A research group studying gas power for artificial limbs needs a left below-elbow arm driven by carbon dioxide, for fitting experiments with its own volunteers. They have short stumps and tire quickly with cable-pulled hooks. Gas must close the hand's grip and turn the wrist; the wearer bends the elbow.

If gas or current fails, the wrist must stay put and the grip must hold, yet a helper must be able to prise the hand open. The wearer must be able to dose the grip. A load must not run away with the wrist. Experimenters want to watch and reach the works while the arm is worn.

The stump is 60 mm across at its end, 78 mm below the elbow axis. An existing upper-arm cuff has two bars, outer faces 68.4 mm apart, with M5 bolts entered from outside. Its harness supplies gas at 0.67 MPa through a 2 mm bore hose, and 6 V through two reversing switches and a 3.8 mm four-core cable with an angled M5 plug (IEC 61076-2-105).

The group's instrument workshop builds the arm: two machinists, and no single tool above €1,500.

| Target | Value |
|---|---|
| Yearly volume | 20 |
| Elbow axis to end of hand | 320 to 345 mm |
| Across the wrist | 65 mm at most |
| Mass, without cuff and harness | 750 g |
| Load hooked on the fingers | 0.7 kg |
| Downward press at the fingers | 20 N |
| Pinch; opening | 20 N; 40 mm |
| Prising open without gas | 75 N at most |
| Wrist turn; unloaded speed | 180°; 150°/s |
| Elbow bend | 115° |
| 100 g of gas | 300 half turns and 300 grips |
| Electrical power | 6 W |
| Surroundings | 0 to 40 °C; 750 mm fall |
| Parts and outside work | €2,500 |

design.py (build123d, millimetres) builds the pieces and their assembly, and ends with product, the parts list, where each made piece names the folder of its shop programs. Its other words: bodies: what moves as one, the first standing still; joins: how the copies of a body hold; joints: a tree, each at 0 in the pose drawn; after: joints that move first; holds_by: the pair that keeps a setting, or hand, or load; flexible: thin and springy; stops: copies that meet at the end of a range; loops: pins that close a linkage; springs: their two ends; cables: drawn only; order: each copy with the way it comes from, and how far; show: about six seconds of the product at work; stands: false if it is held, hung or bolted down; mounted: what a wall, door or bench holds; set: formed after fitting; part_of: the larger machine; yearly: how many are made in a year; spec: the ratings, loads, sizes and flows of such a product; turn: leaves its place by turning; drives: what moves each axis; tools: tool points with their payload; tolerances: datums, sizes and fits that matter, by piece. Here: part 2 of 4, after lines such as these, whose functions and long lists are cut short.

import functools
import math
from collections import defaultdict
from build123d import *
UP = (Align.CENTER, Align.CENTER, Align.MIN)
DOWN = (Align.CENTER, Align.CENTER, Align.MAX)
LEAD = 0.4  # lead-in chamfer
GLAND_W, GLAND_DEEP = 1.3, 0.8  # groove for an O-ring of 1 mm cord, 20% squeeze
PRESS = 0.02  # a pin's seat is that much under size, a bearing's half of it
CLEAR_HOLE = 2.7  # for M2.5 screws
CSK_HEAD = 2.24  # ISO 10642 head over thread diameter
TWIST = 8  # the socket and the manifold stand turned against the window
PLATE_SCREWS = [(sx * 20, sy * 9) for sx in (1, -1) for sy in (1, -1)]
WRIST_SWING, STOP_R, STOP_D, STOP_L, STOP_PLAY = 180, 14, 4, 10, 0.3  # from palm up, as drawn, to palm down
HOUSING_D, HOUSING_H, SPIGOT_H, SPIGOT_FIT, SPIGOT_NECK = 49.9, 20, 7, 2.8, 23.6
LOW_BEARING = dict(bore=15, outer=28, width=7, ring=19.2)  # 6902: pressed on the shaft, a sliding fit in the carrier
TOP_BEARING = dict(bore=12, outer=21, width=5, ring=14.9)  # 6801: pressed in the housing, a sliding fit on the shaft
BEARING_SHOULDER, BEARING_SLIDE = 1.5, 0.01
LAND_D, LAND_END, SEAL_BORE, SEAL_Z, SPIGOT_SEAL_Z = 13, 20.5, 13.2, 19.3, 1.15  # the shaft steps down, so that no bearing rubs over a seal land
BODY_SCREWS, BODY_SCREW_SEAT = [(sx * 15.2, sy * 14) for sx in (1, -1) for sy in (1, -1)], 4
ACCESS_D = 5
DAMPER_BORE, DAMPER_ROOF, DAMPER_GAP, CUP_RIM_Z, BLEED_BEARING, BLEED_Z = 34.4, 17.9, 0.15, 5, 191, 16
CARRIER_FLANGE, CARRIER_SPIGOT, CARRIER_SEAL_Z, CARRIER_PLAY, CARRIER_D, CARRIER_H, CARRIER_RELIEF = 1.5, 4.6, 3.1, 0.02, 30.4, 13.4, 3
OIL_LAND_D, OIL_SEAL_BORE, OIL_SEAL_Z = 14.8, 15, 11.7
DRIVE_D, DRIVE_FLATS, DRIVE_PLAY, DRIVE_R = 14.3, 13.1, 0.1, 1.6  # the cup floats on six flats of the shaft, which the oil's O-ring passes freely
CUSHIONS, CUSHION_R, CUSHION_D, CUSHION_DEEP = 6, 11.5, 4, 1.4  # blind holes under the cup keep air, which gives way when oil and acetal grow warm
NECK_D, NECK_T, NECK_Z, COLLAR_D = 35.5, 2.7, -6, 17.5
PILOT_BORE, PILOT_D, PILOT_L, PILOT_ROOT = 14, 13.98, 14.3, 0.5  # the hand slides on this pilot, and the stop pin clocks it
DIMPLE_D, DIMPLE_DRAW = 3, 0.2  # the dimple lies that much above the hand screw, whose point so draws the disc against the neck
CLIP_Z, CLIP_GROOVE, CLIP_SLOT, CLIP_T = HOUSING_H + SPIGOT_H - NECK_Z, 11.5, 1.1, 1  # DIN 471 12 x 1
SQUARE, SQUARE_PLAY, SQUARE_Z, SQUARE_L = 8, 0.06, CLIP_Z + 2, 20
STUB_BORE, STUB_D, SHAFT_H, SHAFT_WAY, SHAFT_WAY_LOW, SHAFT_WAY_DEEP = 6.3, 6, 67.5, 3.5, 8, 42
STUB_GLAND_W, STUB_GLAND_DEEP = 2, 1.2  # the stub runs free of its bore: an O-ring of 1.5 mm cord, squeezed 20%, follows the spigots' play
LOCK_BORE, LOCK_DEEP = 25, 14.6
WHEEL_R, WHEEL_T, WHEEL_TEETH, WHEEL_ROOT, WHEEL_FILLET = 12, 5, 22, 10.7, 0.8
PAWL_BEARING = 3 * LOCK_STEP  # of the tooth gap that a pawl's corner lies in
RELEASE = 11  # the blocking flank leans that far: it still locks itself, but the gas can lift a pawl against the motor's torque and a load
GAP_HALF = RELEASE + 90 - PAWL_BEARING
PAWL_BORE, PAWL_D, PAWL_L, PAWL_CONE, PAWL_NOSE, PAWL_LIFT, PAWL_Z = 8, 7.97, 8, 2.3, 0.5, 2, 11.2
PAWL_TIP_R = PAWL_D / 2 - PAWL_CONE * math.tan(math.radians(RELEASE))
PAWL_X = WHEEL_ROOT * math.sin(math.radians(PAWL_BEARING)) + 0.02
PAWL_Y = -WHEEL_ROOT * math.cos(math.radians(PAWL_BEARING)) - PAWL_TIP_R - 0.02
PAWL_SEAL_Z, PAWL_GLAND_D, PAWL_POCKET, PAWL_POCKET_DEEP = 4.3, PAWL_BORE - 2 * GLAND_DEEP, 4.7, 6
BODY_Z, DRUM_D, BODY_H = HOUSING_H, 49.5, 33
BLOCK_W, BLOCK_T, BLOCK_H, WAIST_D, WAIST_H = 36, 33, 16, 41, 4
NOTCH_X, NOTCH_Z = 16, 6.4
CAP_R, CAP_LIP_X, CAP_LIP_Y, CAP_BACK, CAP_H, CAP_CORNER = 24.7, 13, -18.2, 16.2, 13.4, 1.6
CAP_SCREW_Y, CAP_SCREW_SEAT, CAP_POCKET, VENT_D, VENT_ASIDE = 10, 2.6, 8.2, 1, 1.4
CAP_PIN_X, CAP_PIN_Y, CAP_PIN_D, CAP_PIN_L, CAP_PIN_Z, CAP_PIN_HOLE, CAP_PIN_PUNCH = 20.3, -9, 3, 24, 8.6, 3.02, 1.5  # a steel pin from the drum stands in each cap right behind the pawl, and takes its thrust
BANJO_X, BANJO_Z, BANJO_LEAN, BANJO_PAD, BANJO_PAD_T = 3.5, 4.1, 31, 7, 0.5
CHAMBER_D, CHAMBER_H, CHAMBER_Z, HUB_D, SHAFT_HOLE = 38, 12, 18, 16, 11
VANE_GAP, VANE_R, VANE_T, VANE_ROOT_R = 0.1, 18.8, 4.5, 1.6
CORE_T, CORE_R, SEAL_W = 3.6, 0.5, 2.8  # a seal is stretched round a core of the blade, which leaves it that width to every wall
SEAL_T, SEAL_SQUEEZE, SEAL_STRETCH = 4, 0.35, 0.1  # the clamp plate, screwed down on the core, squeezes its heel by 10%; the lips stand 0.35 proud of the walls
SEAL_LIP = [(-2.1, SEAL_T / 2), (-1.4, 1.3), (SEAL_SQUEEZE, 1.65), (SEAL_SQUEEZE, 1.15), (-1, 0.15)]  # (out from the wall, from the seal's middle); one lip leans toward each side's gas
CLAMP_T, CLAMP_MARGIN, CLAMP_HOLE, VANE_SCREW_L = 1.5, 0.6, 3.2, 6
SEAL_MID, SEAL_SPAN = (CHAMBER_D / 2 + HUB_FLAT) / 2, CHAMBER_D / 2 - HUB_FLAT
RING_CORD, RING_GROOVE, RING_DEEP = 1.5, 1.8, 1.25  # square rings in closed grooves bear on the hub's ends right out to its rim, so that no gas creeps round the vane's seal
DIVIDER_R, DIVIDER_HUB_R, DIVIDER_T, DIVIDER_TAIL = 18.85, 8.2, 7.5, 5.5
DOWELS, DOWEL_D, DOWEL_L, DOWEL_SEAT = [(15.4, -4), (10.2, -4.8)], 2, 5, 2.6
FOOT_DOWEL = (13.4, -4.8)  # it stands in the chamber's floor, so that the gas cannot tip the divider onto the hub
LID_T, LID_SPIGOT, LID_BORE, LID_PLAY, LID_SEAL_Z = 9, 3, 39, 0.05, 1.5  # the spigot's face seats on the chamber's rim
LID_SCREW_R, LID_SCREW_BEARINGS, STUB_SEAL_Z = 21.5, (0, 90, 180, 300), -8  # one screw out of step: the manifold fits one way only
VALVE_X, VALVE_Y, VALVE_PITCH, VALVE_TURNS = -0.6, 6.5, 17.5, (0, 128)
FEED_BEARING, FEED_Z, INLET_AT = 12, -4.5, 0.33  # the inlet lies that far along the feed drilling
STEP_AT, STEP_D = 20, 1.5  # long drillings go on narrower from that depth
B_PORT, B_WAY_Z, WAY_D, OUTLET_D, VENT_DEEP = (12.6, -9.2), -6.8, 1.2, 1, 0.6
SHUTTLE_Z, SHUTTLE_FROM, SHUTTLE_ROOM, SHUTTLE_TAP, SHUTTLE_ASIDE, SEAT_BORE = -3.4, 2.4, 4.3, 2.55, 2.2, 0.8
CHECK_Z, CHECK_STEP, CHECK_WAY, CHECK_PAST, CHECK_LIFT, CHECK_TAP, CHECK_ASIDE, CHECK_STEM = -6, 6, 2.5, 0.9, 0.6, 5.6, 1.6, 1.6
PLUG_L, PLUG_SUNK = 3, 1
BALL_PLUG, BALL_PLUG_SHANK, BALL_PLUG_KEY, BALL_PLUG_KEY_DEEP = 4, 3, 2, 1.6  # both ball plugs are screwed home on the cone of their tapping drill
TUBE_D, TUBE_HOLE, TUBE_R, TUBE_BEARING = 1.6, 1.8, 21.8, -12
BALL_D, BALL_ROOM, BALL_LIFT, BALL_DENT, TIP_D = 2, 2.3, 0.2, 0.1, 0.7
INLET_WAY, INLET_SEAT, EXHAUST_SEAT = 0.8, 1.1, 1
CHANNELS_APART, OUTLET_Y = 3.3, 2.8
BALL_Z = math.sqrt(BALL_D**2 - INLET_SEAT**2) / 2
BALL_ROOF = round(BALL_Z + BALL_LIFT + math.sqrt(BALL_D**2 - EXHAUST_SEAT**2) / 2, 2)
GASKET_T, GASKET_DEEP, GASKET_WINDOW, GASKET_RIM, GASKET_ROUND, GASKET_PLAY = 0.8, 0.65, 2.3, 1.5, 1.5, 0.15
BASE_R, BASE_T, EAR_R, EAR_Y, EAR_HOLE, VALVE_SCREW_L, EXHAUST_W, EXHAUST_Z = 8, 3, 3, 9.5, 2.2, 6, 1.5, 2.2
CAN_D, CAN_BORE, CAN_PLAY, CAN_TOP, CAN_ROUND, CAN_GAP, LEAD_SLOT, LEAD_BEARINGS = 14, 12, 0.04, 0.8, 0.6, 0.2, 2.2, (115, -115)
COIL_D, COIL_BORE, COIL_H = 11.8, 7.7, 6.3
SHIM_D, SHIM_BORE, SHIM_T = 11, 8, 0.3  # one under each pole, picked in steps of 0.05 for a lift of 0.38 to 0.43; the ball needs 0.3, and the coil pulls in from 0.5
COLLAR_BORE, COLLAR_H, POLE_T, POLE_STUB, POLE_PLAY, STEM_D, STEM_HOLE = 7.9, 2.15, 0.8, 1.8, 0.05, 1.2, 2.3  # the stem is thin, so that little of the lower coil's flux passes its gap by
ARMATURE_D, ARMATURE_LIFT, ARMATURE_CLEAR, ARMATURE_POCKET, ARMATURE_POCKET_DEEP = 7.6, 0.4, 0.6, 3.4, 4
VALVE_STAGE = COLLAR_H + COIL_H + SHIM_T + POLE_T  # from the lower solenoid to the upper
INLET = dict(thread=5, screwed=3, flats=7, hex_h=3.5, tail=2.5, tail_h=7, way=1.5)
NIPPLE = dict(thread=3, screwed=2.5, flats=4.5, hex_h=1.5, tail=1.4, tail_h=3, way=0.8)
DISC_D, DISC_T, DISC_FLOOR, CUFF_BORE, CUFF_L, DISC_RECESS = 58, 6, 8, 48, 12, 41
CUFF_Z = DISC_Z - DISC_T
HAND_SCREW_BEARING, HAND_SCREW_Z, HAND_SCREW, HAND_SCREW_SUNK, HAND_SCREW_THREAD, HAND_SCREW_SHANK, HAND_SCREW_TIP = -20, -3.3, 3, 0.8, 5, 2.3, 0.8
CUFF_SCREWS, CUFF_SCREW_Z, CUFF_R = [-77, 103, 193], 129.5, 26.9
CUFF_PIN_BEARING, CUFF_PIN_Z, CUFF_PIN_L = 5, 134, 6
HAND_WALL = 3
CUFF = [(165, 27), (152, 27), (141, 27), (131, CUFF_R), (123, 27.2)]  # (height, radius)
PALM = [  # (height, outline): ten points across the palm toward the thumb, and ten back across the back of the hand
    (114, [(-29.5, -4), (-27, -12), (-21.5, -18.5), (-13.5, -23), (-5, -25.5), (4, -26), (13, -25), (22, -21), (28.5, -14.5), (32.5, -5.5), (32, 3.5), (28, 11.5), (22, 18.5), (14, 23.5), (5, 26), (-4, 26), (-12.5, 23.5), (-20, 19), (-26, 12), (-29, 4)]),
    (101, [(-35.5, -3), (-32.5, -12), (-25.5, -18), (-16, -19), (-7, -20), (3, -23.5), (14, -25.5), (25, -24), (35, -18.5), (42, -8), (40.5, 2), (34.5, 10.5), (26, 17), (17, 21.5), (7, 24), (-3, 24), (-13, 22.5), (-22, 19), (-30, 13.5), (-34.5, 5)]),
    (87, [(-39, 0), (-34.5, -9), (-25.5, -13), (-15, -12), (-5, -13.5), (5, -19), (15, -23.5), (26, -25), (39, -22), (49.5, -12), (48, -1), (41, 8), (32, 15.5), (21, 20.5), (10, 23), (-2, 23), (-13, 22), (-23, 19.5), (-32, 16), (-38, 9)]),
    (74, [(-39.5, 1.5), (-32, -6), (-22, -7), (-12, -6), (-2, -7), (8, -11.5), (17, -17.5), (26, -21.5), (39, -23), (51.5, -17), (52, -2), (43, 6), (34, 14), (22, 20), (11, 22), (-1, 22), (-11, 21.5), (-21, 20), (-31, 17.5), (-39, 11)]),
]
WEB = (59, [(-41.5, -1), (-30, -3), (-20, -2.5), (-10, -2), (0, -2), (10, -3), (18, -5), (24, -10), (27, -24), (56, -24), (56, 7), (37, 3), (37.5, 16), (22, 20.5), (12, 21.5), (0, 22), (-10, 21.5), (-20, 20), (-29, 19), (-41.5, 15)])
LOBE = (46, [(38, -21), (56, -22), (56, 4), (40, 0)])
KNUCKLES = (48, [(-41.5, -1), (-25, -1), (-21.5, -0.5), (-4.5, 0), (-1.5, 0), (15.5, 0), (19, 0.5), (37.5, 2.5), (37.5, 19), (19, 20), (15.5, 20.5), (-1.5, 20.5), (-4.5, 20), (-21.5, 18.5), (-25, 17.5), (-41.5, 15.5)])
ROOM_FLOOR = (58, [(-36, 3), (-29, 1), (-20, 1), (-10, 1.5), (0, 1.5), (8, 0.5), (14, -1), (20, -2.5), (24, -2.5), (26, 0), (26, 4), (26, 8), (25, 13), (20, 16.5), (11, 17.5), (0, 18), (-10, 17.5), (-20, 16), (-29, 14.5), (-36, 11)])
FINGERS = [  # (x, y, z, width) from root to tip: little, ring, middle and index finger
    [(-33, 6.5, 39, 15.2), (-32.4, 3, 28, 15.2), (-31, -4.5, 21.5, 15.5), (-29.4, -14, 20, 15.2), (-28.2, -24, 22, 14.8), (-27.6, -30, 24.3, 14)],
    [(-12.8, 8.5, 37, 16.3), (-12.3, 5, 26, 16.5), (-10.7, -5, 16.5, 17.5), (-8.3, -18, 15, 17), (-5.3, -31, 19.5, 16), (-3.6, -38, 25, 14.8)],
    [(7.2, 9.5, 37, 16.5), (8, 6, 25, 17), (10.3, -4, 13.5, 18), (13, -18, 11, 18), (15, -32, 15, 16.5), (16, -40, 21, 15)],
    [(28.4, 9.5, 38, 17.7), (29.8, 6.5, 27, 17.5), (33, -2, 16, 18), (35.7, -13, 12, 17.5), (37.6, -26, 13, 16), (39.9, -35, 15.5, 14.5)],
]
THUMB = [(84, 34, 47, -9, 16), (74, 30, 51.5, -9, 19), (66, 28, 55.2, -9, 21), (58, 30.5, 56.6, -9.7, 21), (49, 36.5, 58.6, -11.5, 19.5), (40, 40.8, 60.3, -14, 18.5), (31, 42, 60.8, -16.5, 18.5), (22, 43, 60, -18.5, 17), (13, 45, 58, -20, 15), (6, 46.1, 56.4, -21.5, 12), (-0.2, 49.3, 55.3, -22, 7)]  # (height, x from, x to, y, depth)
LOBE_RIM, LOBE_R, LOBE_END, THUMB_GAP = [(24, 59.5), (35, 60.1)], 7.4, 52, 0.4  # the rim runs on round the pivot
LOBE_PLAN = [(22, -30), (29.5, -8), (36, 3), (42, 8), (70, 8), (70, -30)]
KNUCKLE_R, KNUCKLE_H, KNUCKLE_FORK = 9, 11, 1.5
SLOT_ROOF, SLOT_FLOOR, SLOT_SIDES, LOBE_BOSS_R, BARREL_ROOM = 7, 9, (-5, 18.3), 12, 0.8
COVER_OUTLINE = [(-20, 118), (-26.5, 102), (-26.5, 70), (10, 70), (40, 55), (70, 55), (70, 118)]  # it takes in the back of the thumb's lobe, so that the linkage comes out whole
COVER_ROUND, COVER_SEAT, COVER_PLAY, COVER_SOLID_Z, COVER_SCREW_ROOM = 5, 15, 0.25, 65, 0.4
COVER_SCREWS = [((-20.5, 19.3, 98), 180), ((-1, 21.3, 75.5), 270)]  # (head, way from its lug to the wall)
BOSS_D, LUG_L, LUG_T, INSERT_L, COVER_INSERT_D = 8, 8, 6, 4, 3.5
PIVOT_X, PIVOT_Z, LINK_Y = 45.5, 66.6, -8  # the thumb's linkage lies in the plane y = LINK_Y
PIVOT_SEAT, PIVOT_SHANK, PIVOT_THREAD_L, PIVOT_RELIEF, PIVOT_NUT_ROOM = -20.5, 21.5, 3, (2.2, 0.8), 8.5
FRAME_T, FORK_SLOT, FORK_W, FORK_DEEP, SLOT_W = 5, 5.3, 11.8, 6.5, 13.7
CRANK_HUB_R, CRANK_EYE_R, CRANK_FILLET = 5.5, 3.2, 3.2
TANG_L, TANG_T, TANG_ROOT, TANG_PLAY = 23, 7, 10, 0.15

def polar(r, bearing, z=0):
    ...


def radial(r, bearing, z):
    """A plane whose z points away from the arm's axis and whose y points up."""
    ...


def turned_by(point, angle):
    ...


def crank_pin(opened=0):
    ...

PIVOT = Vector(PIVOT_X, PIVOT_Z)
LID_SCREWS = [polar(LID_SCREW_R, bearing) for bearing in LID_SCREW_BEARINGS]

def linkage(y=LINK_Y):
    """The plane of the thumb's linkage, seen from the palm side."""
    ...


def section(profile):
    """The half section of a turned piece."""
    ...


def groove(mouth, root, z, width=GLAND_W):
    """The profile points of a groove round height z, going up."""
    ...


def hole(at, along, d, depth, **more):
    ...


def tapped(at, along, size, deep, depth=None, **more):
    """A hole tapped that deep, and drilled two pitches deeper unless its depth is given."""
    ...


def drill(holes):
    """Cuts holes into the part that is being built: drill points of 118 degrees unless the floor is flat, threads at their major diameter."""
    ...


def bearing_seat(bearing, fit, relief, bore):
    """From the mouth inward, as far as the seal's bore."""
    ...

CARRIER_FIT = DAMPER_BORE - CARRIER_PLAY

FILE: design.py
CARRIER_OUTSIDE = [(HOUSING_D / 2, 0), (HOUSING_D / 2, CARRIER_FLANGE), (CARRIER_FIT / 2, CARRIER_FLANGE), *groove(CARRIER_FIT, DAMPER_BORE - 2 * GLAND_DEEP, CARRIER_SEAL_Z), (CARRIER_FIT / 2, CARRIER_SPIGOT - 0.3),
                   (CARRIER_FIT / 2 - 0.3, CARRIER_SPIGOT), (CARRIER_D / 2, CARRIER_SPIGOT), (CARRIER_D / 2, CARRIER_H - LEAD), (CARRIER_D / 2 - LEAD, CARRIER_H)]
CARRIER_INSIDE = [*bearing_seat(LOW_BEARING, BEARING_SLIDE, CARRIER_RELIEF, OIL_SEAL_BORE), *groove(OIL_SEAL_BORE, OIL_LAND_D + 2 * GLAND_DEEP, OIL_SEAL_Z), (OIL_SEAL_BORE / 2, CARRIER_H)]
CARRIER_HOLES = [hole(at, (0, 0, 1), d, CARRIER_FLANGE + 0.5) for places, d in ((PLATE_SCREWS, CLEAR_HOLE), (BODY_SCREWS, ACCESS_D)) for at in places]


def make_bearing_carrier():
    """Holds the lower bearing, and closes the damper; its flange is clamped between end plate and housing."""
    with BuildPart() as carrier:
        revolve(section(CARRIER_OUTSIDE + CARRIER_INSIDE[::-1]))
        drill(CARRIER_HOLES)
    return carrier.part


CUP_D, CUP_BORE, CUP_FLOOR, CUP_TOP = DAMPER_BORE - 2 * DAMPER_GAP, CARRIER_D + 2 * DAMPER_GAP, CARRIER_H + DAMPER_GAP, DAMPER_ROOF - DAMPER_GAP
CUP_OUTSIDE = [(CUP_D / 2, CUP_RIM_Z), (CUP_D / 2, CUP_TOP - LEAD), (CUP_D / 2 - LEAD, CUP_TOP)]
CUP_INSIDE = [(CUP_BORE / 2 + 0.3, CUP_RIM_Z), (CUP_BORE / 2, CUP_RIM_Z + 0.3), (CUP_BORE / 2, CUP_FLOOR)]
CUSHION_HOLES = [hole(polar(CUSHION_R, 360 * k / CUSHIONS, CUP_FLOOR), (0, 0, 1), CUSHION_D, CUSHION_DEEP) for k in range(CUSHIONS)]


def drive_hexagon(play=0):
    with BuildSketch() as outline:
        RegularPolygon((DRIVE_FLATS + play) / 2, 6, major_radius=False)
        fillet(outline.vertices(), DRIVE_R)
    return outline.sketch


def make_damper_cup():
    with BuildPart() as cup:
        revolve(section([*CUP_OUTSIDE, (0, CUP_TOP), (0, CUP_FLOOR), *CUP_INSIDE[::-1]]))
        extrude(drive_hexagon(DRIVE_PLAY), DAMPER_ROOF, mode=Mode.SUBTRACT)
        drill(CUSHION_HOLES)
    return cup.part


SQUARE_BLANK, SQUARE_R = 10.5, 0.5  # the blank that the square is milled from, and the corners of the holes that take it
LOW_JOURNAL, TOP_JOURNAL = LOW_BEARING["bore"] + PRESS / 2, TOP_BEARING["bore"] - BEARING_SLIDE
LOW_JOURNAL_END, LAND_Z = LOW_BEARING["width"] - NECK_Z, LAND_END - NECK_Z
DRIVE_Z, DRIVE_END = CARRIER_H - NECK_Z, CUP_TOP - 0.1 - NECK_Z
SHAFT_PILOT = [(PILOT_D / 2 - 1, -PILOT_L), (PILOT_D / 2, 1 - PILOT_L), (PILOT_D / 2, -PILOT_ROOT), (PILOT_D / 2 + PILOT_ROOT, 0), (NECK_D / 2, 0)]
SHAFT_STEM = [(NECK_D / 2, NECK_T), (COLLAR_D / 2, NECK_T), (COLLAR_D / 2, -NECK_Z), (LOW_JOURNAL / 2, -NECK_Z), (LOW_JOURNAL / 2, LOW_JOURNAL_END), (OIL_LAND_D / 2, LOW_JOURNAL_END + LEAD),
              (OIL_LAND_D / 2, DRIVE_Z - 0.6), (DRIVE_D / 2, DRIVE_Z), (DRIVE_D / 2, DRIVE_END - LEAD), (LAND_D / 2, DRIVE_END),
              (LAND_D / 2, LAND_Z), (TOP_JOURNAL / 2, LAND_Z + 1.2), *groove(TOP_JOURNAL, CLIP_GROOVE, CLIP_Z + CLIP_SLOT / 2, CLIP_SLOT), (TOP_JOURNAL / 2, SQUARE_Z - 0.3),
              (TOP_JOURNAL / 2 - 0.3, SQUARE_Z), (SQUARE_BLANK / 2, SQUARE_Z), (SQUARE_BLANK / 2, SQUARE_Z + SQUARE_L - 2), (SQUARE / 2 - LEAD, SQUARE_Z + SQUARE_L), (STUB_D / 2, SQUARE_Z + SQUARE_L), (STUB_D / 2, SHAFT_H - 2 * LEAD), (STUB_D / 2 - LEAD, SHAFT_H)]
SHAFT_WAYS = [hole((0, 0, -PILOT_L), (0, 0, 1), SHAFT_WAY_LOW, SHAFT_WAY_DEEP), hole((0, 0, SHAFT_H), (0, 0, -1), SHAFT_WAY, SHAFT_H + PILOT_L - SHAFT_WAY_DEEP)]
STOP_HOLE = hole(polar(STOP_R, 180), (0, 0, 1), STOP_D - 0.2, NECK_T + 2, ream=STOP_D - PRESS)
DIMPLE = hole(polar(PILOT_D / 2, HAND_SCREW_BEARING, HAND_SCREW_Z + DIMPLE_DRAW), polar(-1, HAND_SCREW_BEARING), 1.2, DIMPLE_D / 2, countersink=DIMPLE_D)


def make_wrist_shaft():
    drive = drive_hexagon()
    with BuildPart() as shaft:
        revolve(section([(0, -PILOT_L), *SHAFT_PILOT, *SHAFT_STEM, (0, SHAFT_H)]))
        with BuildSketch(Plane.XY.offset(DRIVE_Z)):
            Circle(DRIVE_D)
            add(drive, mode=Mode.SUBTRACT)
        extrude(amount=DRIVE_END - DRIVE_Z, mode=Mode.SUBTRACT)
        with BuildSketch(Plane.XY.offset(SQUARE_Z)):
            Circle(SQUARE_BLANK)
            Rectangle(SQUARE - SQUARE_PLAY, SQUARE - SQUARE_PLAY, mode=Mode.SUBTRACT)
        extrude(amount=SQUARE_L, mode=Mode.SUBTRACT)
        drill([*SHAFT_WAYS, STOP_HOLE, DIMPLE])
    return shaft.part


def square_hole():
    with BuildSketch() as square:
        RectangleRounded(SQUARE, SQUARE, SQUARE_R)
    return square.sketch


def wheel_outline():
    """A pawl's cone blocks one flank of a tooth gap, and its end rides over the other."""
    with BuildSketch() as gap:
        Polygon((WHEEL_ROOT, 0), *[Vector(WHEEL_ROOT, 0) + turned_by((4, 0), side * GAP_HALF) for side in (-1, 1)], align=None)
        fillet(gap.vertices().sort_by(Axis.X)[0], WHEEL_FILLET)
    with BuildSketch() as wheel:
        Circle(WHEEL_R)
        with PolarLocations(0, WHEEL_TEETH, start_angle=PAWL_BEARING - 90):
            add(gap.sketch, mode=Mode.SUBTRACT)
    return wheel.sketch


def make_lock_wheel():
    with BuildPart() as wheel:
        extrude(wheel_outline(), WHEEL_T)
        extrude(square_hole(), WHEEL_T, mode=Mode.SUBTRACT)
    return wheel.part


PAWL_OUTSIDE = [(PAWL_TIP_R - PAWL_NOSE, 0), (PAWL_TIP_R + PAWL_NOSE * math.tan(math.radians(RELEASE)), PAWL_NOSE), (PAWL_D / 2, PAWL_CONE),
                *groove(PAWL_D, PAWL_GLAND_D, PAWL_SEAL_Z), (PAWL_D / 2, PAWL_L - 0.3), (PAWL_D / 2 - 0.3, PAWL_L)]


def make_pawl():
    with BuildPart() as pawl:
        revolve(section([(0, 0), *PAWL_OUTSIDE, (0, PAWL_L)]))
        with Locations((0, 0, PAWL_L)):
            Cylinder(PAWL_POCKET / 2, PAWL_POCKET_DEEP, align=DOWN, mode=Mode.SUBTRACT)
    return pawl.part


CAP_POCKET_DEEP = PAWL_X + PAWL_L + PAWL_LIFT - NOTCH_X
CAP_STEP, CAP_STEP_D, CAP_AXIS_Z = BLOCK_H - NOTCH_Z - 0.2, WAIST_D + 2, PAWL_Z - NOTCH_Z


def cap_outline(side):
    with BuildSketch() as outline:
        Circle(CAP_R)
        with BuildSketch(mode=Mode.INTERSECT) as keep:
            Polygon((NOTCH_X, CAP_BACK), (NOTCH_X, CAP_LIP_Y), (CAP_LIP_X, CAP_LIP_Y), (CAP_LIP_X, -DRUM_D), (DRUM_D, -DRUM_D), (DRUM_D, CAP_BACK), align=None)
            fillet(keep.vertices().sort_by_distance((NOTCH_X, CAP_LIP_Y))[0], CAP_CORNER)
        if side < 0:
            mirror(about=Plane.YZ, mode=Mode.REPLACE)
    return outline.sketch


def cap_holes(side):
    """The room for the lifted pawl, its vent, and the screw's hole."""
    pawl, vent, screw = [(side * NOTCH_X, y, CAP_AXIS_Z) for y in (PAWL_Y, PAWL_Y - VENT_ASIDE, CAP_SCREW_Y)]
    out = (side, 0, 0)
    return [hole(pawl, out, CAP_POCKET, CAP_POCKET_DEEP, flat=True), hole(vent, out, VENT_D, CAP_R - NOTCH_X - 1), hole(screw, out, CLEAR_HOLE, CAP_R - NOTCH_X - 1)]


def cap_pin_holes(side):
    """The pin stands on the floor of its hole, and is pushed out by the narrow one below."""
    seat = hole((side * CAP_PIN_X, CAP_PIN_Y, CAP_H), (0, 0, -1), CAP_PIN_D - 0.2, NOTCH_Z + CAP_H - CAP_PIN_Z + 0.5, ream=CAP_PIN_HOLE)
    return [seat, hole(seat["at"], seat["along"], CAP_PIN_PUNCH, CAP_H + 0.5)]


def make_pawl_cap(side):
    with BuildPart() as cap:
        extrude(cap_outline(side), CAP_H, dir=(0, 0, 1))
        with Locations((0, 0, CAP_STEP)):
            Cylinder(CAP_STEP_D / 2, CAP_H, align=UP, mode=Mode.SUBTRACT)
        with Locations(Plane((side * (NOTCH_X + CAP_SCREW_SEAT), CAP_SCREW_Y, CAP_AXIS_Z), z_dir=(side, 0, 0)).location):
            Cylinder(ACCESS_D / 2, CAP_R, align=UP, mode=Mode.SUBTRACT)
        drill(cap_holes(side) + cap_pin_holes(side))
    return cap.part


# ---- Vane motor
BODY_OUTSIDE = [(DRUM_D / 2, 0), *groove(DRUM_D, WAIST_D, BLOCK_H + WAIST_H / 2, WAIST_H), (DRUM_D / 2, BODY_H - LEAD), (DRUM_D / 2 - LEAD, BODY_H)]
BODY_INSIDE = [(LOCK_BORE / 2 + LEAD, 0), (LOCK_BORE / 2, LEAD), (LOCK_BORE / 2, LOCK_DEEP), (SHAFT_HOLE / 2, LOCK_DEEP), (SHAFT_HOLE / 2, CHAMBER_Z), (CHAMBER_D / 2, CHAMBER_Z), (CHAMBER_D / 2, CHAMBER_Z + CHAMBER_H),
               (LID_BORE / 2, CHAMBER_Z + CHAMBER_H), (LID_BORE / 2, BODY_H - 0.6), (LID_BORE / 2 + 0.25, BODY_H)]
BODY_FOOT_HOLES = [tapped(at, (0, 0, 1), 2.5, 4.7, 5.4) for at in BODY_SCREWS]
BODY_TOP_HOLES = [*[tapped(turned_by(at, TWIST) + Vector(0, 0, BODY_H), (0, 0, -1), 2.5, 8) for at in LID_SCREWS], hole(polar(TUBE_R, TUBE_BEARING, BODY_H), (0, 0, -1), TUBE_HOLE, BODY_H - BLOCK_H - WAIST_H + 0.5)]
BODY_PIN_HOLES = [hole((side * CAP_PIN_X, CAP_PIN_Y, BODY_H), (0, 0, -1), CAP_PIN_D - 0.2, BODY_H - BLOCK_H - WAIST_H + 2, ream=CAP_PIN_HOLE) for side in (1, -1)]
BODY_DOWEL_HOLE = hole(turned_by((*FOOT_DOWEL, CHAMBER_Z), TWIST), (0, 0, -1), DOWEL_D + 0.05, DOWEL_L - DOWEL_SEAT + 0.2)
BODY_CAP_HOLES = [tapped((side * NOTCH_X, CAP_SCREW_Y, PAWL_Z), (-side, 0, 0), 2.5, 4.2) for side in (1, -1)]
PAWL_HOLES = [hole((NOTCH_X, PAWL_Y, PAWL_Z), (-1, 0, 0), PAWL_BORE - 0.2, 2 * NOTCH_X + 2, ream=PAWL_BORE, countersink=PAWL_BORE + 2 * LEAD),  # one bore for both pawls
              hole((-NOTCH_X, PAWL_Y, PAWL_Z), (1, 0, 0), PAWL_BORE, LEAD, countersink=PAWL_BORE + 2 * LEAD)]
BANJO_FACE = -BLOCK_T / 2 - BANJO_PAD_T
BANJO_HOLE = tapped((BANJO_X, BANJO_FACE, BANJO_Z), (0, 1, 0), 3, 6.7)


def ring_groove():
    return ring(HUB_D, HUB_D - 2 * RING_GROOVE, RING_DEEP)


def make_rotator_body():
    gland = ring_groove()
    with BuildPart() as body:
        revolve(section(BODY_OUTSIDE + BODY_INSIDE[::-1]))
        with BuildSketch():
            Circle(DRUM_D)
            Rectangle(BLOCK_W, BLOCK_T, mode=Mode.SUBTRACT)
        extrude(amount=BLOCK_H, mode=Mode.SUBTRACT)
        with BuildSketch(Plane.XY.offset(NOTCH_Z)):
            Circle(DRUM_D)
            Rectangle(2 * NOTCH_X, DRUM_D, mode=Mode.SUBTRACT)
        extrude(amount=BLOCK_H - NOTCH_Z, mode=Mode.SUBTRACT)
        with Locations((BANJO_X, BANJO_FACE, BANJO_Z)):
            Box(BANJO_PAD, BANJO_PAD_T, BANJO_PAD, align=(Align.CENTER, Align.MIN, Align.CENTER))
        add(Pos(0, 0, CHAMBER_Z - RING_DEEP) * gland, mode=Mode.SUBTRACT)
        drill([*BODY_FOOT_HOLES, *BODY_TOP_HOLES, *BODY_PIN_HOLES, BODY_DOWEL_HOLE, *BODY_CAP_HOLES, *PAWL_HOLES, BANJO_HOLE])
    return body.part


VANE_H = CHAMBER_H - 2 * VANE_GAP


SEAL_SCREW_HOLE = tapped((SEAL_MID, CORE_T / 2, VANE_H / 2), (0, -1, 0), 3, 5.3, 6.1)  # blind, so that no gas passes the seal by the thread


def vane_section(margin):
    """The chamber's section, larger by margin all round."""
    with BuildSketch() as flat:
        RectangleRounded(SEAL_SPAN + 2 * margin, CHAMBER_H + 2 * margin, CORE_R)
    return flat.sketch


def seal_seat():
    """What is cut from a blade's face to leave the core, and the flat face that backs the seal all round it."""
    core = vane_section(-SEAL_W)
    with BuildPart() as seat:
        with BuildSketch(Plane((SEAL_MID, -CORE_T / 2, VANE_H / 2), (1, 0, 0), (0, 1, 0))):
            Rectangle(SEAL_SPAN, CHAMBER_H)
            add(core, mode=Mode.SUBTRACT)
        extrude(amount=2 * CORE_T)
    return seat.part


def vane_outline():
    """Hub and blade, as far as the top of the core."""
    with BuildSketch() as outline:
        Circle(VANE_R)
        with Locations((0, CORE_T / 2)):
            Rectangle(CHAMBER_D, CORE_T + VANE_T, align=(Align.MIN, Align.MAX), mode=Mode.INTERSECT)
        Circle(HUB_D / 2)
        fillet([v for v in outline.vertices() if 0 < v.X < HUB_D / 2], VANE_ROOT_R)
    return outline.sketch


def make_vane_rotor():
    seat = seal_seat()
    with BuildPart() as rotor:
        extrude(vane_outline(), VANE_H, dir=(0, 0, 1))
        extrude(square_hole(), VANE_H, mode=Mode.SUBTRACT)
        add(seat, mode=Mode.SUBTRACT)
        drill([SEAL_SCREW_HOLE])
    return rotor.part


DIVIDER_TOP_HOLES = [hole((*at, VANE_H), (0, 0, -1), DOWEL_D - 0.1, DOWEL_SEAT + 0.5, ream=DOWEL_D) for at in DOWELS]
DIVIDER_FOOT_HOLE = hole(FOOT_DOWEL, (0, 0, 1), DOWEL_D - 0.1, DOWEL_SEAT + 0.5, ream=DOWEL_D)


def divider_outline():
    with BuildSketch() as outline:
        Circle(DIVIDER_R)
        with Locations((DIVIDER_TAIL, CORE_T / 2)):
            Rectangle(DIVIDER_R, DIVIDER_T + CORE_T / 2, align=(Align.MIN, Align.MAX), mode=Mode.INTERSECT)
        Circle(DIVIDER_HUB_R, mode=Mode.SUBTRACT)
    return outline.sketch


def make_divider():
    """Parts the chamber; two dowels in the manifold and one in the floor hold it against the gas."""
    seat = seal_seat()
    with BuildPart() as divider:
        extrude(divider_outline(), VANE_H)
        add(seat, mode=Mode.SUBTRACT)
        drill([*DIVIDER_TOP_HOLES, DIVIDER_FOOT_HOLE, SEAL_SCREW_HOLE])
    return divider.part


def make_vane_seal():
    """A moulded frame of 80 Shore with two lips; its corners are square, like the chamber's."""
    half = [(-SEAL_W - SEAL_STRETCH, SEAL_T / 2), *SEAL_LIP]
    with BuildPart() as seal:
        with BuildLine() as wall:
            Polyline(*[(i * SEAL_SPAN / 2, j * CHAMBER_H / 2) for i, j in ((1, 0), (1, 1), (-1, 1), (-1, -1), (1, -1), (1, 0))])
        sweep(section([(SEAL_SPAN / 2 + out, side * z) for side in (1, -1) for out, z in half[::side]]), wall.wire(), transition=Transition.RIGHT)
    return seal.part


def make_clamp_plate():
    with BuildPart() as plate:
        extrude(vane_section(-CLAMP_MARGIN), CLAMP_T)
        Hole(CLAMP_HOLE / 2)
    return plate.part


def ring(outer, bore, height, align=UP):
    with BuildPart() as part:
        Cylinder(outer / 2, height, align=align)
        Cylinder(bore / 2, height, align=align, mode=Mode.SUBTRACT)
    return part.part


# ---- Manifold and valves
LID_LOW = -LID_T - LID_SPIGOT
LID_SPIGOT_D = LID_BORE - LID_PLAY
LID_OUTSIDE = [(LID_SPIGOT_D / 2 - 0.15, LID_LOW), (LID_SPIGOT_D / 2, LID_LOW + LEAD), *groove(LID_SPIGOT_D, LID_BORE - 2 * GLAND_DEEP, LID_LOW + LID_SEAL_Z),
               (LID_SPIGOT_D / 2, LID_PLAY - LID_T), (DRUM_D / 2, LID_PLAY - LID_T), (DRUM_D / 2, 0)]
STUB_WAY = [(STUB_BORE / 2 + LEAD, LID_LOW), (STUB_BORE / 2, LID_LOW + LEAD), *groove(STUB_BORE, STUB_D + 2 * STUB_GLAND_DEEP, STUB_SEAL_Z, STUB_GLAND_W), (STUB_BORE / 2, 0)]

VALVES = [Location((VALVE_X + side * VALVE_PITCH / 2, VALVE_Y), turn) for side, turn in zip((1, -1), VALVE_TURNS)]  # wrist, thumb
CHANNELS, EARS = [(CHANNELS_APART, 0), (0, 0)], [(0, EAR_Y), (0, -EAR_Y)]  # the channels of the lower and the upper coil


def under(valve, x, y):
    return (VALVES[valve] * Pos(x, y)).position


A_IN, B_IN, THUMB_VENT_IN, THUMB_FILL_IN = [under(valve, *at) for valve in (0, 1) for at in CHANNELS]
A_OUT, B_OUT, THUMB_VENT_OUT, THUMB_FILL_OUT = [under(valve, x, y) for valve, y in ((0, -OUTLET_Y), (1, OUTLET_Y)) for x, _ in CHANNELS]
THUMB_VENT_END = under(1, CHANNELS_APART, EAR_Y + 2)


def cross_drilling(through, to, z, plug=2.5, beyond=0.5):
    """Drilled from the rim, through one point to a little beyond another, and tapped for its plug."""
    through, along = Vector(through), (Vector(to) - through).normalized()
    start = through - along * (through.dot(along) + math.sqrt(through.dot(along) ** 2 + DRUM_D**2 / 4 - through.length**2))
    return tapped(start + Vector(0, 0, z), along, plug, PLUG_SUNK + PLUG_L + 1, round((Vector(to) - start).length + beyond, 1))


def down(h, depth):
    return Vector(h["at"]) + Vector(h["along"]) * depth


def plan(point):
    return Vector(point.X, point.Y)


def step_down(h, d, end):
    """The narrower hole that goes on from a drilling's floor to that depth."""
    return hole(down(h, h["depth"] - 0.5), h["along"], d, round(end - h["depth"] + 0.5, 1))


FEED = cross_drilling(polar(DRUM_D / 2, FEED_BEARING), THUMB_FILL_IN, FEED_Z)
LONG_WAYS = [FEED, cross_drilling(A_IN, THUMB_FILL_IN, FEED_Z), cross_drilling(B_PORT, B_OUT, B_WAY_Z)]  # inlet to the thumb valve, on to the wrist valve, and from there to side B
GALLERIES = [{**h, "depth": STEP_AT} for h in LONG_WAYS]
GALLERY_ENDS = [step_down(h, STEP_D, whole["depth"]) for h, whole in zip(GALLERIES, LONG_WAYS)]
SHUTTLE_LINE = (A_OUT - B_PORT).normalized()
SHUTTLE = cross_drilling(B_PORT, Vector(B_PORT) + SHUTTLE_LINE * SHUTTLE_FROM, SHUTTLE_Z, BALL_PLUG, 0)  # side B, the plug's seat, the ball, a second seat, side A
CHECK_WHOLE = cross_drilling(THUMB_VENT_IN, THUMB_VENT_IN + (THUMB_FILL_OUT - THUMB_VENT_IN).normalized() * CHECK_PAST, CHECK_Z, BALL_PLUG, 0)  # the thumb's gas, held in by the ball at its end
CHECK = {**CHECK_WHOLE, "depth": CHECK_STEP}
ON_CONE = BALL_D / 2 / math.sin(math.radians(59))  # from a seated ball's centre to the drill's point


def on_point(h, d):
    """The depth at which a drill's point has narrowed to that diameter."""
    return h["depth"] + 0.3 * (h["d"] - d)


CHECK_BALL = CHECK_WHOLE["depth"] + 0.3 * CHECK_WAY - ON_CONE
SHUTTLE_SEAT = on_point(SHUTTLE, BALL_ROOM)
SHUTTLE_BALL = SHUTTLE_SEAT + math.sqrt(BALL_D**2 - SEAT_BORE**2) / 2
SHUTTLE_TRAVEL = SHUTTLE["depth"] + SHUTTLE_ROOM + 0.3 * BALL_ROOM - ON_CONE - SHUTTLE_BALL
SHUTTLE_CHAMBER, CHECK_CHAMBER = step_down(SHUTTLE, BALL_ROOM, SHUTTLE["depth"] + SHUTTLE_ROOM), step_down(CHECK, CHECK_WAY, CHECK_WHOLE["depth"])
BALL_WAYS = [SHUTTLE, SHUTTLE_CHAMBER, CHECK, CHECK_CHAMBER, *[step_down(h, SEAT_BORE, (end - plan(Vector(h["at"]))).length) for h, end in ((SHUTTLE_CHAMBER, A_OUT), (CHECK_CHAMBER, THUMB_FILL_OUT))]]
INLET_XY = plan(down(FEED, INLET_AT * FEED["depth"]))
SHUTTLE_OUT = plan(down(SHUTTLE, SHUTTLE["depth"] + SHUTTLE_TAP)) + turned_by(SHUTTLE_LINE, -90) * SHUTTLE_ASIDE  # off the axis, so that the ball cannot shut it
THUMB_OUT = plan(down(CHECK, CHECK_TAP)) + turned_by(CHECK["along"], -90) * CHECK_ASIDE  # it opens the way past the plug's shoulder
INLET_SEATS = [hole(at, (0, 0, -1), INLET_WAY, -z - 0.5, countersink=INLET_SEAT) for at, z in ((A_IN, FEED_Z), (B_IN, FEED_Z), (THUMB_FILL_IN, FEED_Z), (THUMB_VENT_IN, CHECK_Z))]
LID_TOP_HOLES = [
    *[hole(at, (0, 0, -1), CLEAR_HOLE, LID_T + 0.5, countersink=2.5 * CSK_HEAD) for at in LID_SCREWS],
    hole(polar(TUBE_R, TUBE_BEARING - TWIST), (0, 0, -1), TUBE_HOLE, LID_T + 0.5, countersink=TUBE_HOLE + 2 * LEAD),
    tapped(INLET_XY, (0, 0, -1), INLET["thread"], 4.2, 5.6),
    *[tapped(at, (0, 0, -1), NIPPLE["thread"], 3.4, depth) for at, depth in ((SHUTTLE_OUT, 4.4), (THUMB_OUT, -CHECK_Z))],
    *[tapped(under(valve, *at), (0, 0, -1), 2, 3.7) for valve in (0, 1) for at in EARS],
    *INLET_SEATS,
    *[hole(at, (0, 0, -1), OUTLET_D, -z) for at, z in ((A_OUT, -LID_T), (B_OUT, B_WAY_Z), (THUMB_FILL_OUT, CHECK_Z))],
]
LID_DOWEL_HOLES = [hole((*at, LID_LOW), (0, 0, 1), DOWEL_D + 0.05, DOWEL_L - DOWEL_SEAT + 0.2) for at in DOWELS]
LID_UNDER_HOLES = [*[hole(Vector(at) + Vector(0, 0, LID_LOW), (0, 0, 1), WAY_D, z - LID_LOW) for at, z in ((A_OUT, 1 - LID_T), (B_PORT, SHUTTLE_Z))], *LID_DOWEL_HOLES]


def make_manifold():
    gland = ring_groove()
    with BuildPart() as manifold:
        revolve(section(LID_OUTSIDE + STUB_WAY[::-1]))
        add(Pos(0, 0, LID_LOW) * gland, mode=Mode.SUBTRACT)
        with BuildSketch():  # the thumb's spent gas leaves under its valve
            SlotArc(Edge.make_line(THUMB_VENT_OUT, THUMB_VENT_END), OUTLET_D)
        extrude(amount=VENT_DEEP, both=True, mode=Mode.SUBTRACT)
        drill(LID_TOP_HOLES + LID_UNDER_HOLES + GALLERIES + GALLERY_ENDS + BALL_WAYS)
    return manifold.part


BALL_PLUG_SUNK = PLUG_SUNK + 0.1
BALL_PLUG_END = BALL_PLUG_SUNK + PLUG_L - 0.2
CHECK_STEM_END = CHECK_BALL - BALL_D / 2 - CHECK_LIFT


def plug_outside(h, *end):
    """A ball plug's profile by its depths down the hole: thread, shank, the cone that it seats on, and its end."""
    return [(BALL_PLUG / 2 - LEAD, BALL_PLUG_SUNK), (BALL_PLUG / 2, BALL_PLUG_SUNK + LEAD), (BALL_PLUG / 2, BALL_PLUG_END), (BALL_PLUG_SHANK / 2, BALL_PLUG_END), (BALL_PLUG_SHANK / 2, on_point(h, BALL_PLUG_SHANK)), *end]


SHUTTLE_PLUG = plug_outside(SHUTTLE, (BALL_ROOM / 2, SHUTTLE_SEAT))
CHECK_PLUG = plug_outside(CHECK, (CHECK_WAY / 2, on_point(CHECK, CHECK_WAY)), (CHECK_STEM / 2, on_point(CHECK, CHECK_WAY)), (CHECK_STEM / 2, CHECK_STEM_END))
SHUTTLE_PLUG_HOLES = [hole((0, 0, SHUTTLE_SEAT), (0, 0, -1), SEAT_BORE, SHUTTLE_FROM + 0.8), hole((0, BALL_PLUG_SHANK / 2, SHUTTLE["depth"] - SHUTTLE_FROM), (0, -1, 0), SEAT_BORE, BALL_PLUG_SHANK + 0.5)]


def keyed(profile, key, deep, holes=()):
    """A turned screw with a hexagon socket in its lower end."""
    with BuildPart() as screw:
        revolve(section([(0, profile[0][1]), *profile, (0, profile[-1][1])]))
        hexagon(key, profile[0][1], deep, Mode.SUBTRACT)
        drill([hole((0, 0, profile[0][1]), (0, 0, 1), key, deep + 0.3), *holes])
    return screw.part


def make_shuttle_plug():
    """Its end is the ball's seat, fed from side B by a cross hole."""
    return keyed(SHUTTLE_PLUG, BALL_PLUG_KEY, BALL_PLUG_KEY_DEEP, SHUTTLE_PLUG_HOLES)


def make_check_plug():
    """Its stem limits the ball's lift."""
    return keyed(CHECK_PLUG, BALL_PLUG_KEY, BALL_PLUG_KEY_DEEP)


def gasket_outline(play=0):
    with BuildSketch() as outline:
        with Locations((CHANNELS_APART / 2, 0)):
            RectangleRounded(CHANNELS_APART + GASKET_WINDOW + 2 * (GASKET_RIM + play), 2 * OUTLET_Y + GASKET_WINDOW + 2 * (GASKET_RIM + play), GASKET_ROUND + play)
    return outline.sketch


def gasket_flat():
    """Each window leads from a ball to its outlet. The gasket fits either way round."""
    with BuildSketch() as flat:
        add(gasket_outline())
        with Locations(*CHANNELS):
            SlotCenterToCenter(2 * OUTLET_Y, GASKET_WINDOW, rotation=90, mode=Mode.SUBTRACT)
    return flat.sketch


def make_valve_gasket():
    with BuildPart() as gasket:
        extrude(gasket_flat(), GASKET_T)
    return gasket.part


POLE_D, STUB_POLE_D = CAN_BORE - CAN_PLAY, COIL_BORE - POLE_PLAY
COIL_Z = BASE_T + COLLAR_H
SHIM_Z = COIL_Z + COIL_H
POLE_Z = SHIM_Z + SHIM_T
BASE_BLANK = [(EAR_Y + EAR_R, 0), (EAR_Y + EAR_R, BASE_T), (POLE_D / 2, BASE_T), (POLE_D / 2, COIL_Z - 0.2), (POLE_D / 2 - 0.2, COIL_Z)]
BASE_HOLES = [h for at in CHANNELS for h in (hole(at, (0, 0, 1), BALL_ROOM, BALL_ROOF, flat=True), hole(at, (0, 0, 1), EXHAUST_SEAT, BASE_T))]
EAR_HOLES = [hole((*at, BASE_T), (0, 0, -1), EAR_HOLE, BASE_T + 0.5, countersink=2 * CSK_HEAD) for at in EARS]
EXHAUST_SLOT = [(-COLLAR_BORE / 2 + 0.5, 0), (-BASE_R - 1, 0)]


def base_outline():
    lean = 90 - math.degrees(math.acos((BASE_R - EAR_R) / EAR_Y))
    side = [turned_by((BASE_R, 0), lean), turned_by((EAR_R, 0), lean) + Vector(0, EAR_Y)]
    with BuildSketch() as outline:
        Circle(BASE_R)
        with Locations(*EARS):
            Circle(EAR_R)
        for turn in (0, 180):
            Polygon(*side, *[(-p.X, p.Y) for p in side[::-1]], rotation=turn, align=None)
    return outline.sketch


def make_valve_base():
    """Holds both balls and their exhaust seats; its collar leads the lower coil's flux into the armature, across a gap that keeps it from sticking."""
    with BuildPart() as base:
        extrude(base_outline(), BASE_T)
        revolve(section([(COLLAR_BORE / 2, BASE_T), *BASE_BLANK[2:], (COLLAR_BORE / 2, COIL_Z)]))
        extrude(gasket_outline(GASKET_PLAY), GASKET_DEEP, mode=Mode.SUBTRACT)
        with BuildSketch(Plane.XY.offset(EXHAUST_Z)):
            SlotArc(Edge.make_line(*EXHAUST_SLOT), EXHAUST_W)
        extrude(amount=COIL_Z, dir=(0, 0, 1), mode=Mode.SUBTRACT)
        drill(BASE_HOLES + EAR_HOLES)
    return base.part


def pole_outside(height):
    return [(STUB_POLE_D / 2 - 0.1, -POLE_STUB), (STUB_POLE_D / 2, 0.1 - POLE_STUB), (STUB_POLE_D / 2, 0), (POLE_D / 2, 0), (POLE_D / 2, height)]


def make_middle_pole():
    """The lower coil's pole, and the upper coil's collar."""
    with BuildPart() as pole:
        revolve(section([(STEM_HOLE / 2, -POLE_STUB), *pole_outside(POLE_T + COLLAR_H), (COLLAR_BORE / 2, POLE_T + COLLAR_H), (COLLAR_BORE / 2, POLE_T), (STEM_HOLE / 2, POLE_T)]))
    return pole.part


def make_top_pole():
    with BuildPart() as pole:
        revolve(section([(0, -POLE_STUB), *pole_outside(POLE_T), (0, POLE_T)]))
    return pole.part


TIP_Z, ARMATURE_Z, ARMATURE_TOP = BALL_Z + BALL_D / 2 - BALL_DENT, BASE_T + ARMATURE_CLEAR, POLE_Z - POLE_STUB - ARMATURE_LIFT
SPRING_Z = ARMATURE_TOP - ARMATURE_POCKET_DEEP
UPPER_ARMATURE = [(TIP_D / 2, TIP_Z), (TIP_D / 2, ARMATURE_Z), (STEM_D / 2, ARMATURE_Z), (STEM_D / 2, ARMATURE_Z + VALVE_STAGE), (ARMATURE_D / 2, ARMATURE_Z + VALVE_STAGE), (ARMATURE_D / 2, ARMATURE_TOP + VALVE_STAGE)]


def make_lower_armature():
    """Its tip stands off the axis; the upper armature's stem passes through it."""
    with BuildPart() as armature:
        revolve(section([(STEM_HOLE / 2, ARMATURE_Z), (ARMATURE_D / 2, ARMATURE_Z), (ARMATURE_D / 2, ARMATURE_TOP), (ARMATURE_POCKET / 2, ARMATURE_TOP), (ARMATURE_POCKET / 2, SPRING_Z), (STEM_HOLE / 2, SPRING_Z)]))
        with Locations((*CHANNELS[0], TIP_Z)):
            Cylinder(TIP_D / 2, ARMATURE_Z - TIP_Z, align=UP)
    return armature.part


def make_upper_armature():
    with BuildPart() as armature:
        revolve(section([(0, TIP_Z), *UPPER_ARMATURE, (0, ARMATURE_TOP + VALVE_STAGE)]))
        with Locations((0, 0, SPRING_Z + VALVE_STAGE)):
            Cylinder(ARMATURE_POCKET / 2, ARMATURE_POCKET_DEEP, align=UP, mode=Mode.SUBTRACT)
    return armature.part


def make_spring(spring):
    """The room that a coil spring takes as fitted."""
    return ring(spring["outer"], spring["outer"] - 2 * spring["wire"], spring["fitted_length"])


CAN_Z = BASE_T + CAN_GAP
CAN_H = 2 * VALVE_STAGE - CAN_GAP + CAN_TOP
LEAD_HEIGHTS = [COIL_Z - CAN_Z + COIL_H / 2 + k * VALVE_STAGE for k in (0, 1)]
CAN_OUTSIDE = [(CAN_D / 2, 0), (CAN_D / 2, CAN_H - CAN_ROUND), (CAN_D / 2 - CAN_ROUND, CAN_H)]
CAN_INSIDE = [(CAN_BORE / 2 + 0.2, 0), (CAN_BORE / 2, 0.3), (CAN_BORE / 2, CAN_H - CAN_TOP), (0, CAN_H - CAN_TOP)]


def make_valve_can():
    """Glued on the base's collar once both lifts are set, while it presses poles, shims and coils together; it closes their magnetic circuit. Its slot slides down over the leads."""
    with BuildPart() as can:
        revolve(section([*CAN_OUTSIDE, (0, CAN_H), *CAN_INSIDE[::-1]]))
        with BuildSketch(Plane.XZ):
            SlotCenterPoint((0, 0), (0, LEAD_HEIGHTS[1]), LEAD_SLOT)
        extrude(amount=CAN_D, mode=Mode.SUBTRACT)
    return can.part


# ---- Hand
def level(row):
    return [(x, y, row[0]) for x, y in row[1]]


def tube_net(rings):
    return [(a[k - 1], b[k - 1], b[k], a[k]) for a, b in zip(rings, rings[1:]) for k in range(len(a))]


def lid_net(points):
    return [(points[k], points[-1 - k], points[-2 - k], points[k + 1]) for k in range(len(points) // 2 - 1)]


def sculpt(net, through):
    """The smooth solid over a closed net of four-sided meshes (Catmull-Clark, one Bezier patch a mesh); it passes through the given rings of the net."""
    around, beside = defaultdict(list), defaultdict(list)
    for mesh in net:
        for k in range(4):
            quad = mesh[k:] + mesh[:k]
            for group in (around[quad[0]], beside[quad[0], quad[1]], beside[quad[0], quad[3]]):
                group.append(quad)
    corner = {p: Vector(p) for p in around}

    def inner(a, b, c, d):
        return (corner[a] * len(around[a]) + (corner[b] + corner[d]) * 2 + corner[c]) / (len(around[a]) + 5)

    def mean(quads):
        return sum((inner(*quad) for quad in quads), Vector()) / len(quads)

    for _ in range(4):
        corner |= {p: corner[p] + Vector(p) - mean(around[p]) for points in through for p in points}
    return Solid(Shell([Face.make_bezier_surface([
        [mean(around[a]), mean(beside[a, d]), mean(beside[d, a]), mean(around[d])],
        [mean(beside[a, b]), inner(a, b, c, d), inner(d, a, b, c), mean(beside[d, c])],
        [mean(beside[b, a]), inner(b, c, d, a), inner(c, d, a, b), mean(beside[c, d])],
        [mean(around[b]), mean(beside[b, c]), mean(beside[c, b]), mean(around[c])]]) for a, b, c, d in net]))


def palm_rings():
    return [[tuple(polar(r, 18 * k - 81, z)) for k in range(20)] for z, r in CUFF] + [level(row) for row in PALM]


def finger_rings(rows):
    """Four points round each station of a finger, and four beyond its last that round the tip."""
    centres = [Vector(row[:3]) for row in rows]
    ways = [(b - a).normalized() for a, b in zip([centres[0] + Vector(0, 1, 12), *centres], [*centres[1:], centres[-1]])]
    tip = rows[-1][3]
    stations = [*zip(centres, ways, (row[3] for row in rows)), (centres[-1] + ways[-1] * 0.6 * tip, ways[-1], 1.1 * tip)]
    sides = [(Vector(1, 0, 0) - way * way.X).normalized() for _, way, _ in stations]
    return [[tuple(centre + (side * i + side.cross(way) * j) * (width / math.sqrt(8))) for i, j in ((-1, -1), (1, -1), (1, 1), (-1, 1))] for (centre, way, width), side in zip(stations, sides)]


@functools.cache
def hand_skin():
    palm, web, lobe, knuckles = palm_rings(), level(WEB), level(LOBE), level(KNUCKLES)
    net = lid_net(palm[0]) + tube_net([*palm, web]) + tube_net([web[:8] + web[12:], knuckles]) + tube_net([web[8:12], lobe]) + [tuple(lobe), (web[7], web[8], web[11], web[12])]
    net += [(knuckles[k], knuckles[k + 1], knuckles[14 - k], knuckles[15 - k]) for k in (1, 3, 5)]
    through = palm[2:]
    for k, rows in enumerate(FINGERS):
        rings = finger_rings(rows)
        net += tube_net([[knuckles[i] for i in (2 * k, 2 * k + 1, 14 - 2 * k, 15 - 2 * k)], *rings]) + [tuple(rings[-1])]
        through += rings[:-1]
    return sculpt(net, through)


@functools.cache
def hand_room():
    skin = [[Vector(p) for p in points] for points in [*palm_rings(), level(WEB)]]
    rings = []
    for above, here, below in zip(skin, skin[1:], skin[2:]):
        wall = HAND_WALL + 0.6 * (here[0].Z > CUFF_Z - CUFF_L)  # stock for the cuff's bore
        rings.append([tuple(p + (here[(k + 1) % 20] - here[k - 1]).cross(below[k] - above[k]).normalized() * wall) for k, p in enumerate(here)])
    floor = level(ROOM_FLOOR)
    return sculpt(lid_net(rings[0]) + tube_net([*rings, floor]) + lid_net(floor[::-1]), rings[1:])


@functools.cache
def thumb_skin():
    turns = [math.radians(202.5 + 45 * k) for k in range(8)]
    rings = [[((a + b) / 2 + (b - a) / 2 * math.cos(t), y + depth / 2 * math.sin(t), z) for t in turns] for z, a, b, y, depth in THUMB]
    return sculpt(lid_net(rings[0]) + tube_net(rings) + lid_net(rings[-1][::-1]), rings[1:-1])


def cover_prism(grow, y):
    """The cover's outline, larger by grow, from y out through the back of the hand."""
    with BuildPart() as prism:
        with BuildSketch(linkage(y)) as outline:
            Polygon(*COVER_OUTLINE, align=None)
            fillet(outline.vertices(), COVER_ROUND)
            if grow:
                offset(amount=grow)
        extrude(amount=-CUFF_BORE)
    return prism.part


def cover_lugs(grow, low, high):
    """The hand's lugs for the cover screws, larger by grow, between two values of y."""
    with BuildPart() as lugs:
        with BuildSketch(linkage(high)):
            for (x, _, z), angle in COVER_SCREWS:
                SlotArc(Edge.make_line((x, z), Vector(x, z) + turned_by((LUG_L, 0), angle)), BOSS_D + 2 * grow)
        extrude(amount=high - low)
    return lugs.part


def lobe_boss():
    return linkage(CUFF_BORE / 2) * Pos(PIVOT) * Solid.make_cylinder(LOBE_BOSS_R, CUFF_BORE)


def below_lobe(gap=0, end=LOBE_END):
    """What lies under the rim of the thumb's lobe, which runs round the pivot to that angle."""
    with BuildSketch() as area:
        with BuildLine():
            rim = Spline(*[(x, z - gap) for x, z in LOBE_RIM], (PIVOT_X, PIVOT_Z - LOBE_R - gap), tangents=[(1, 0), (1, 0)])
            heel = CenterArc(PIVOT, LOBE_R + gap, -90, 90 + end)
            side = PolarLine(heel @ 1, 2 * KNUCKLE_R, end)
            Polyline(side @ 1, ((side @ 1).X, -5), (LOBE_RIM[0][0], -5), rim @ 0)
        make_face()
    return area.sketch


def lobe_trim():
    """What is cut off the lobe, up to its rim."""
    with BuildPart() as trim:
        with BuildSketch(Plane.XY.offset(LOBE[0] - 2)):
            Polygon(*LOBE_PLAN[::-1], align=None)
        extrude(amount=PIVOT_Z)
        extrude(linkage() * below_lobe(), CUFF_BORE / 2, both=True, mode=Mode.INTERSECT)
    return trim.part


def crank_outline(gap=0):
    """About the pivot: hub, arm and the tang that carries the thumb."""
    pin = crank_pin() - PIVOT
    with BuildSketch() as outline:
        Circle(CRANK_HUB_R)
        SlotCenterPoint(pin / 2, pin, 2 * CRANK_EYE_R)
        Polygon((-CRANK_HUB_R + 0.5, 0), (0, -TANG_L), (CRANK_HUB_R, -TANG_L), (CRANK_HUB_R, 0), align=None)
        fillet(outline.vertices().group_by(Axis.Y)[0], 2)
        offset(amount=CRANK_FILLET)
        offset(amount=gap - CRANK_FILLET)
    return outline.sketch


def crank_blank(gap=0):
    """The tang is thinned from behind, for the thumb leans toward the palm side."""
    with BuildPart() as blank:
        extrude(crank_outline(gap), FORK_W / 2 + gap, both=True)
        with Locations((0, -TANG_ROOT - gap, FORK_W / 2 - TANG_T)):
            Box(TANG_L, TANG_L, FORK_W, align=(Align.CENTER, Align.MAX, Align.MAX), mode=Mode.SUBTRACT)
    return blank.part


COVER_FACE = LINK_Y + SLOT_W / 2  # the cover lies on the hand in this plane
COVER_SCREW_SEATS = [Plane(at, z_dir=(0, 1, 0)) for at, _ in COVER_SCREWS]
COVER_INSERTS = [Plane((x, COVER_SEAT, z), z_dir=(0, 1, 0)).location for (x, _, z), _ in COVER_SCREWS]
PIVOT_NUT = Plane((PIVOT_X, PIVOT_SEAT + PIVOT_SHANK, PIVOT_Z), z_dir=(0, 1, 0)).location
CUFF_SCREW_SEATS = [radial(CUFF_R - 0.1, b, CUFF_SCREW_Z) for b in CUFF_SCREWS]
HAND_HOLES = [hole(polar(CUFF_R + 0.1, CUFF_PIN_BEARING, CUFF_PIN_Z), polar(-1, CUFF_PIN_BEARING), DOWEL_D + 0.1, 5)]
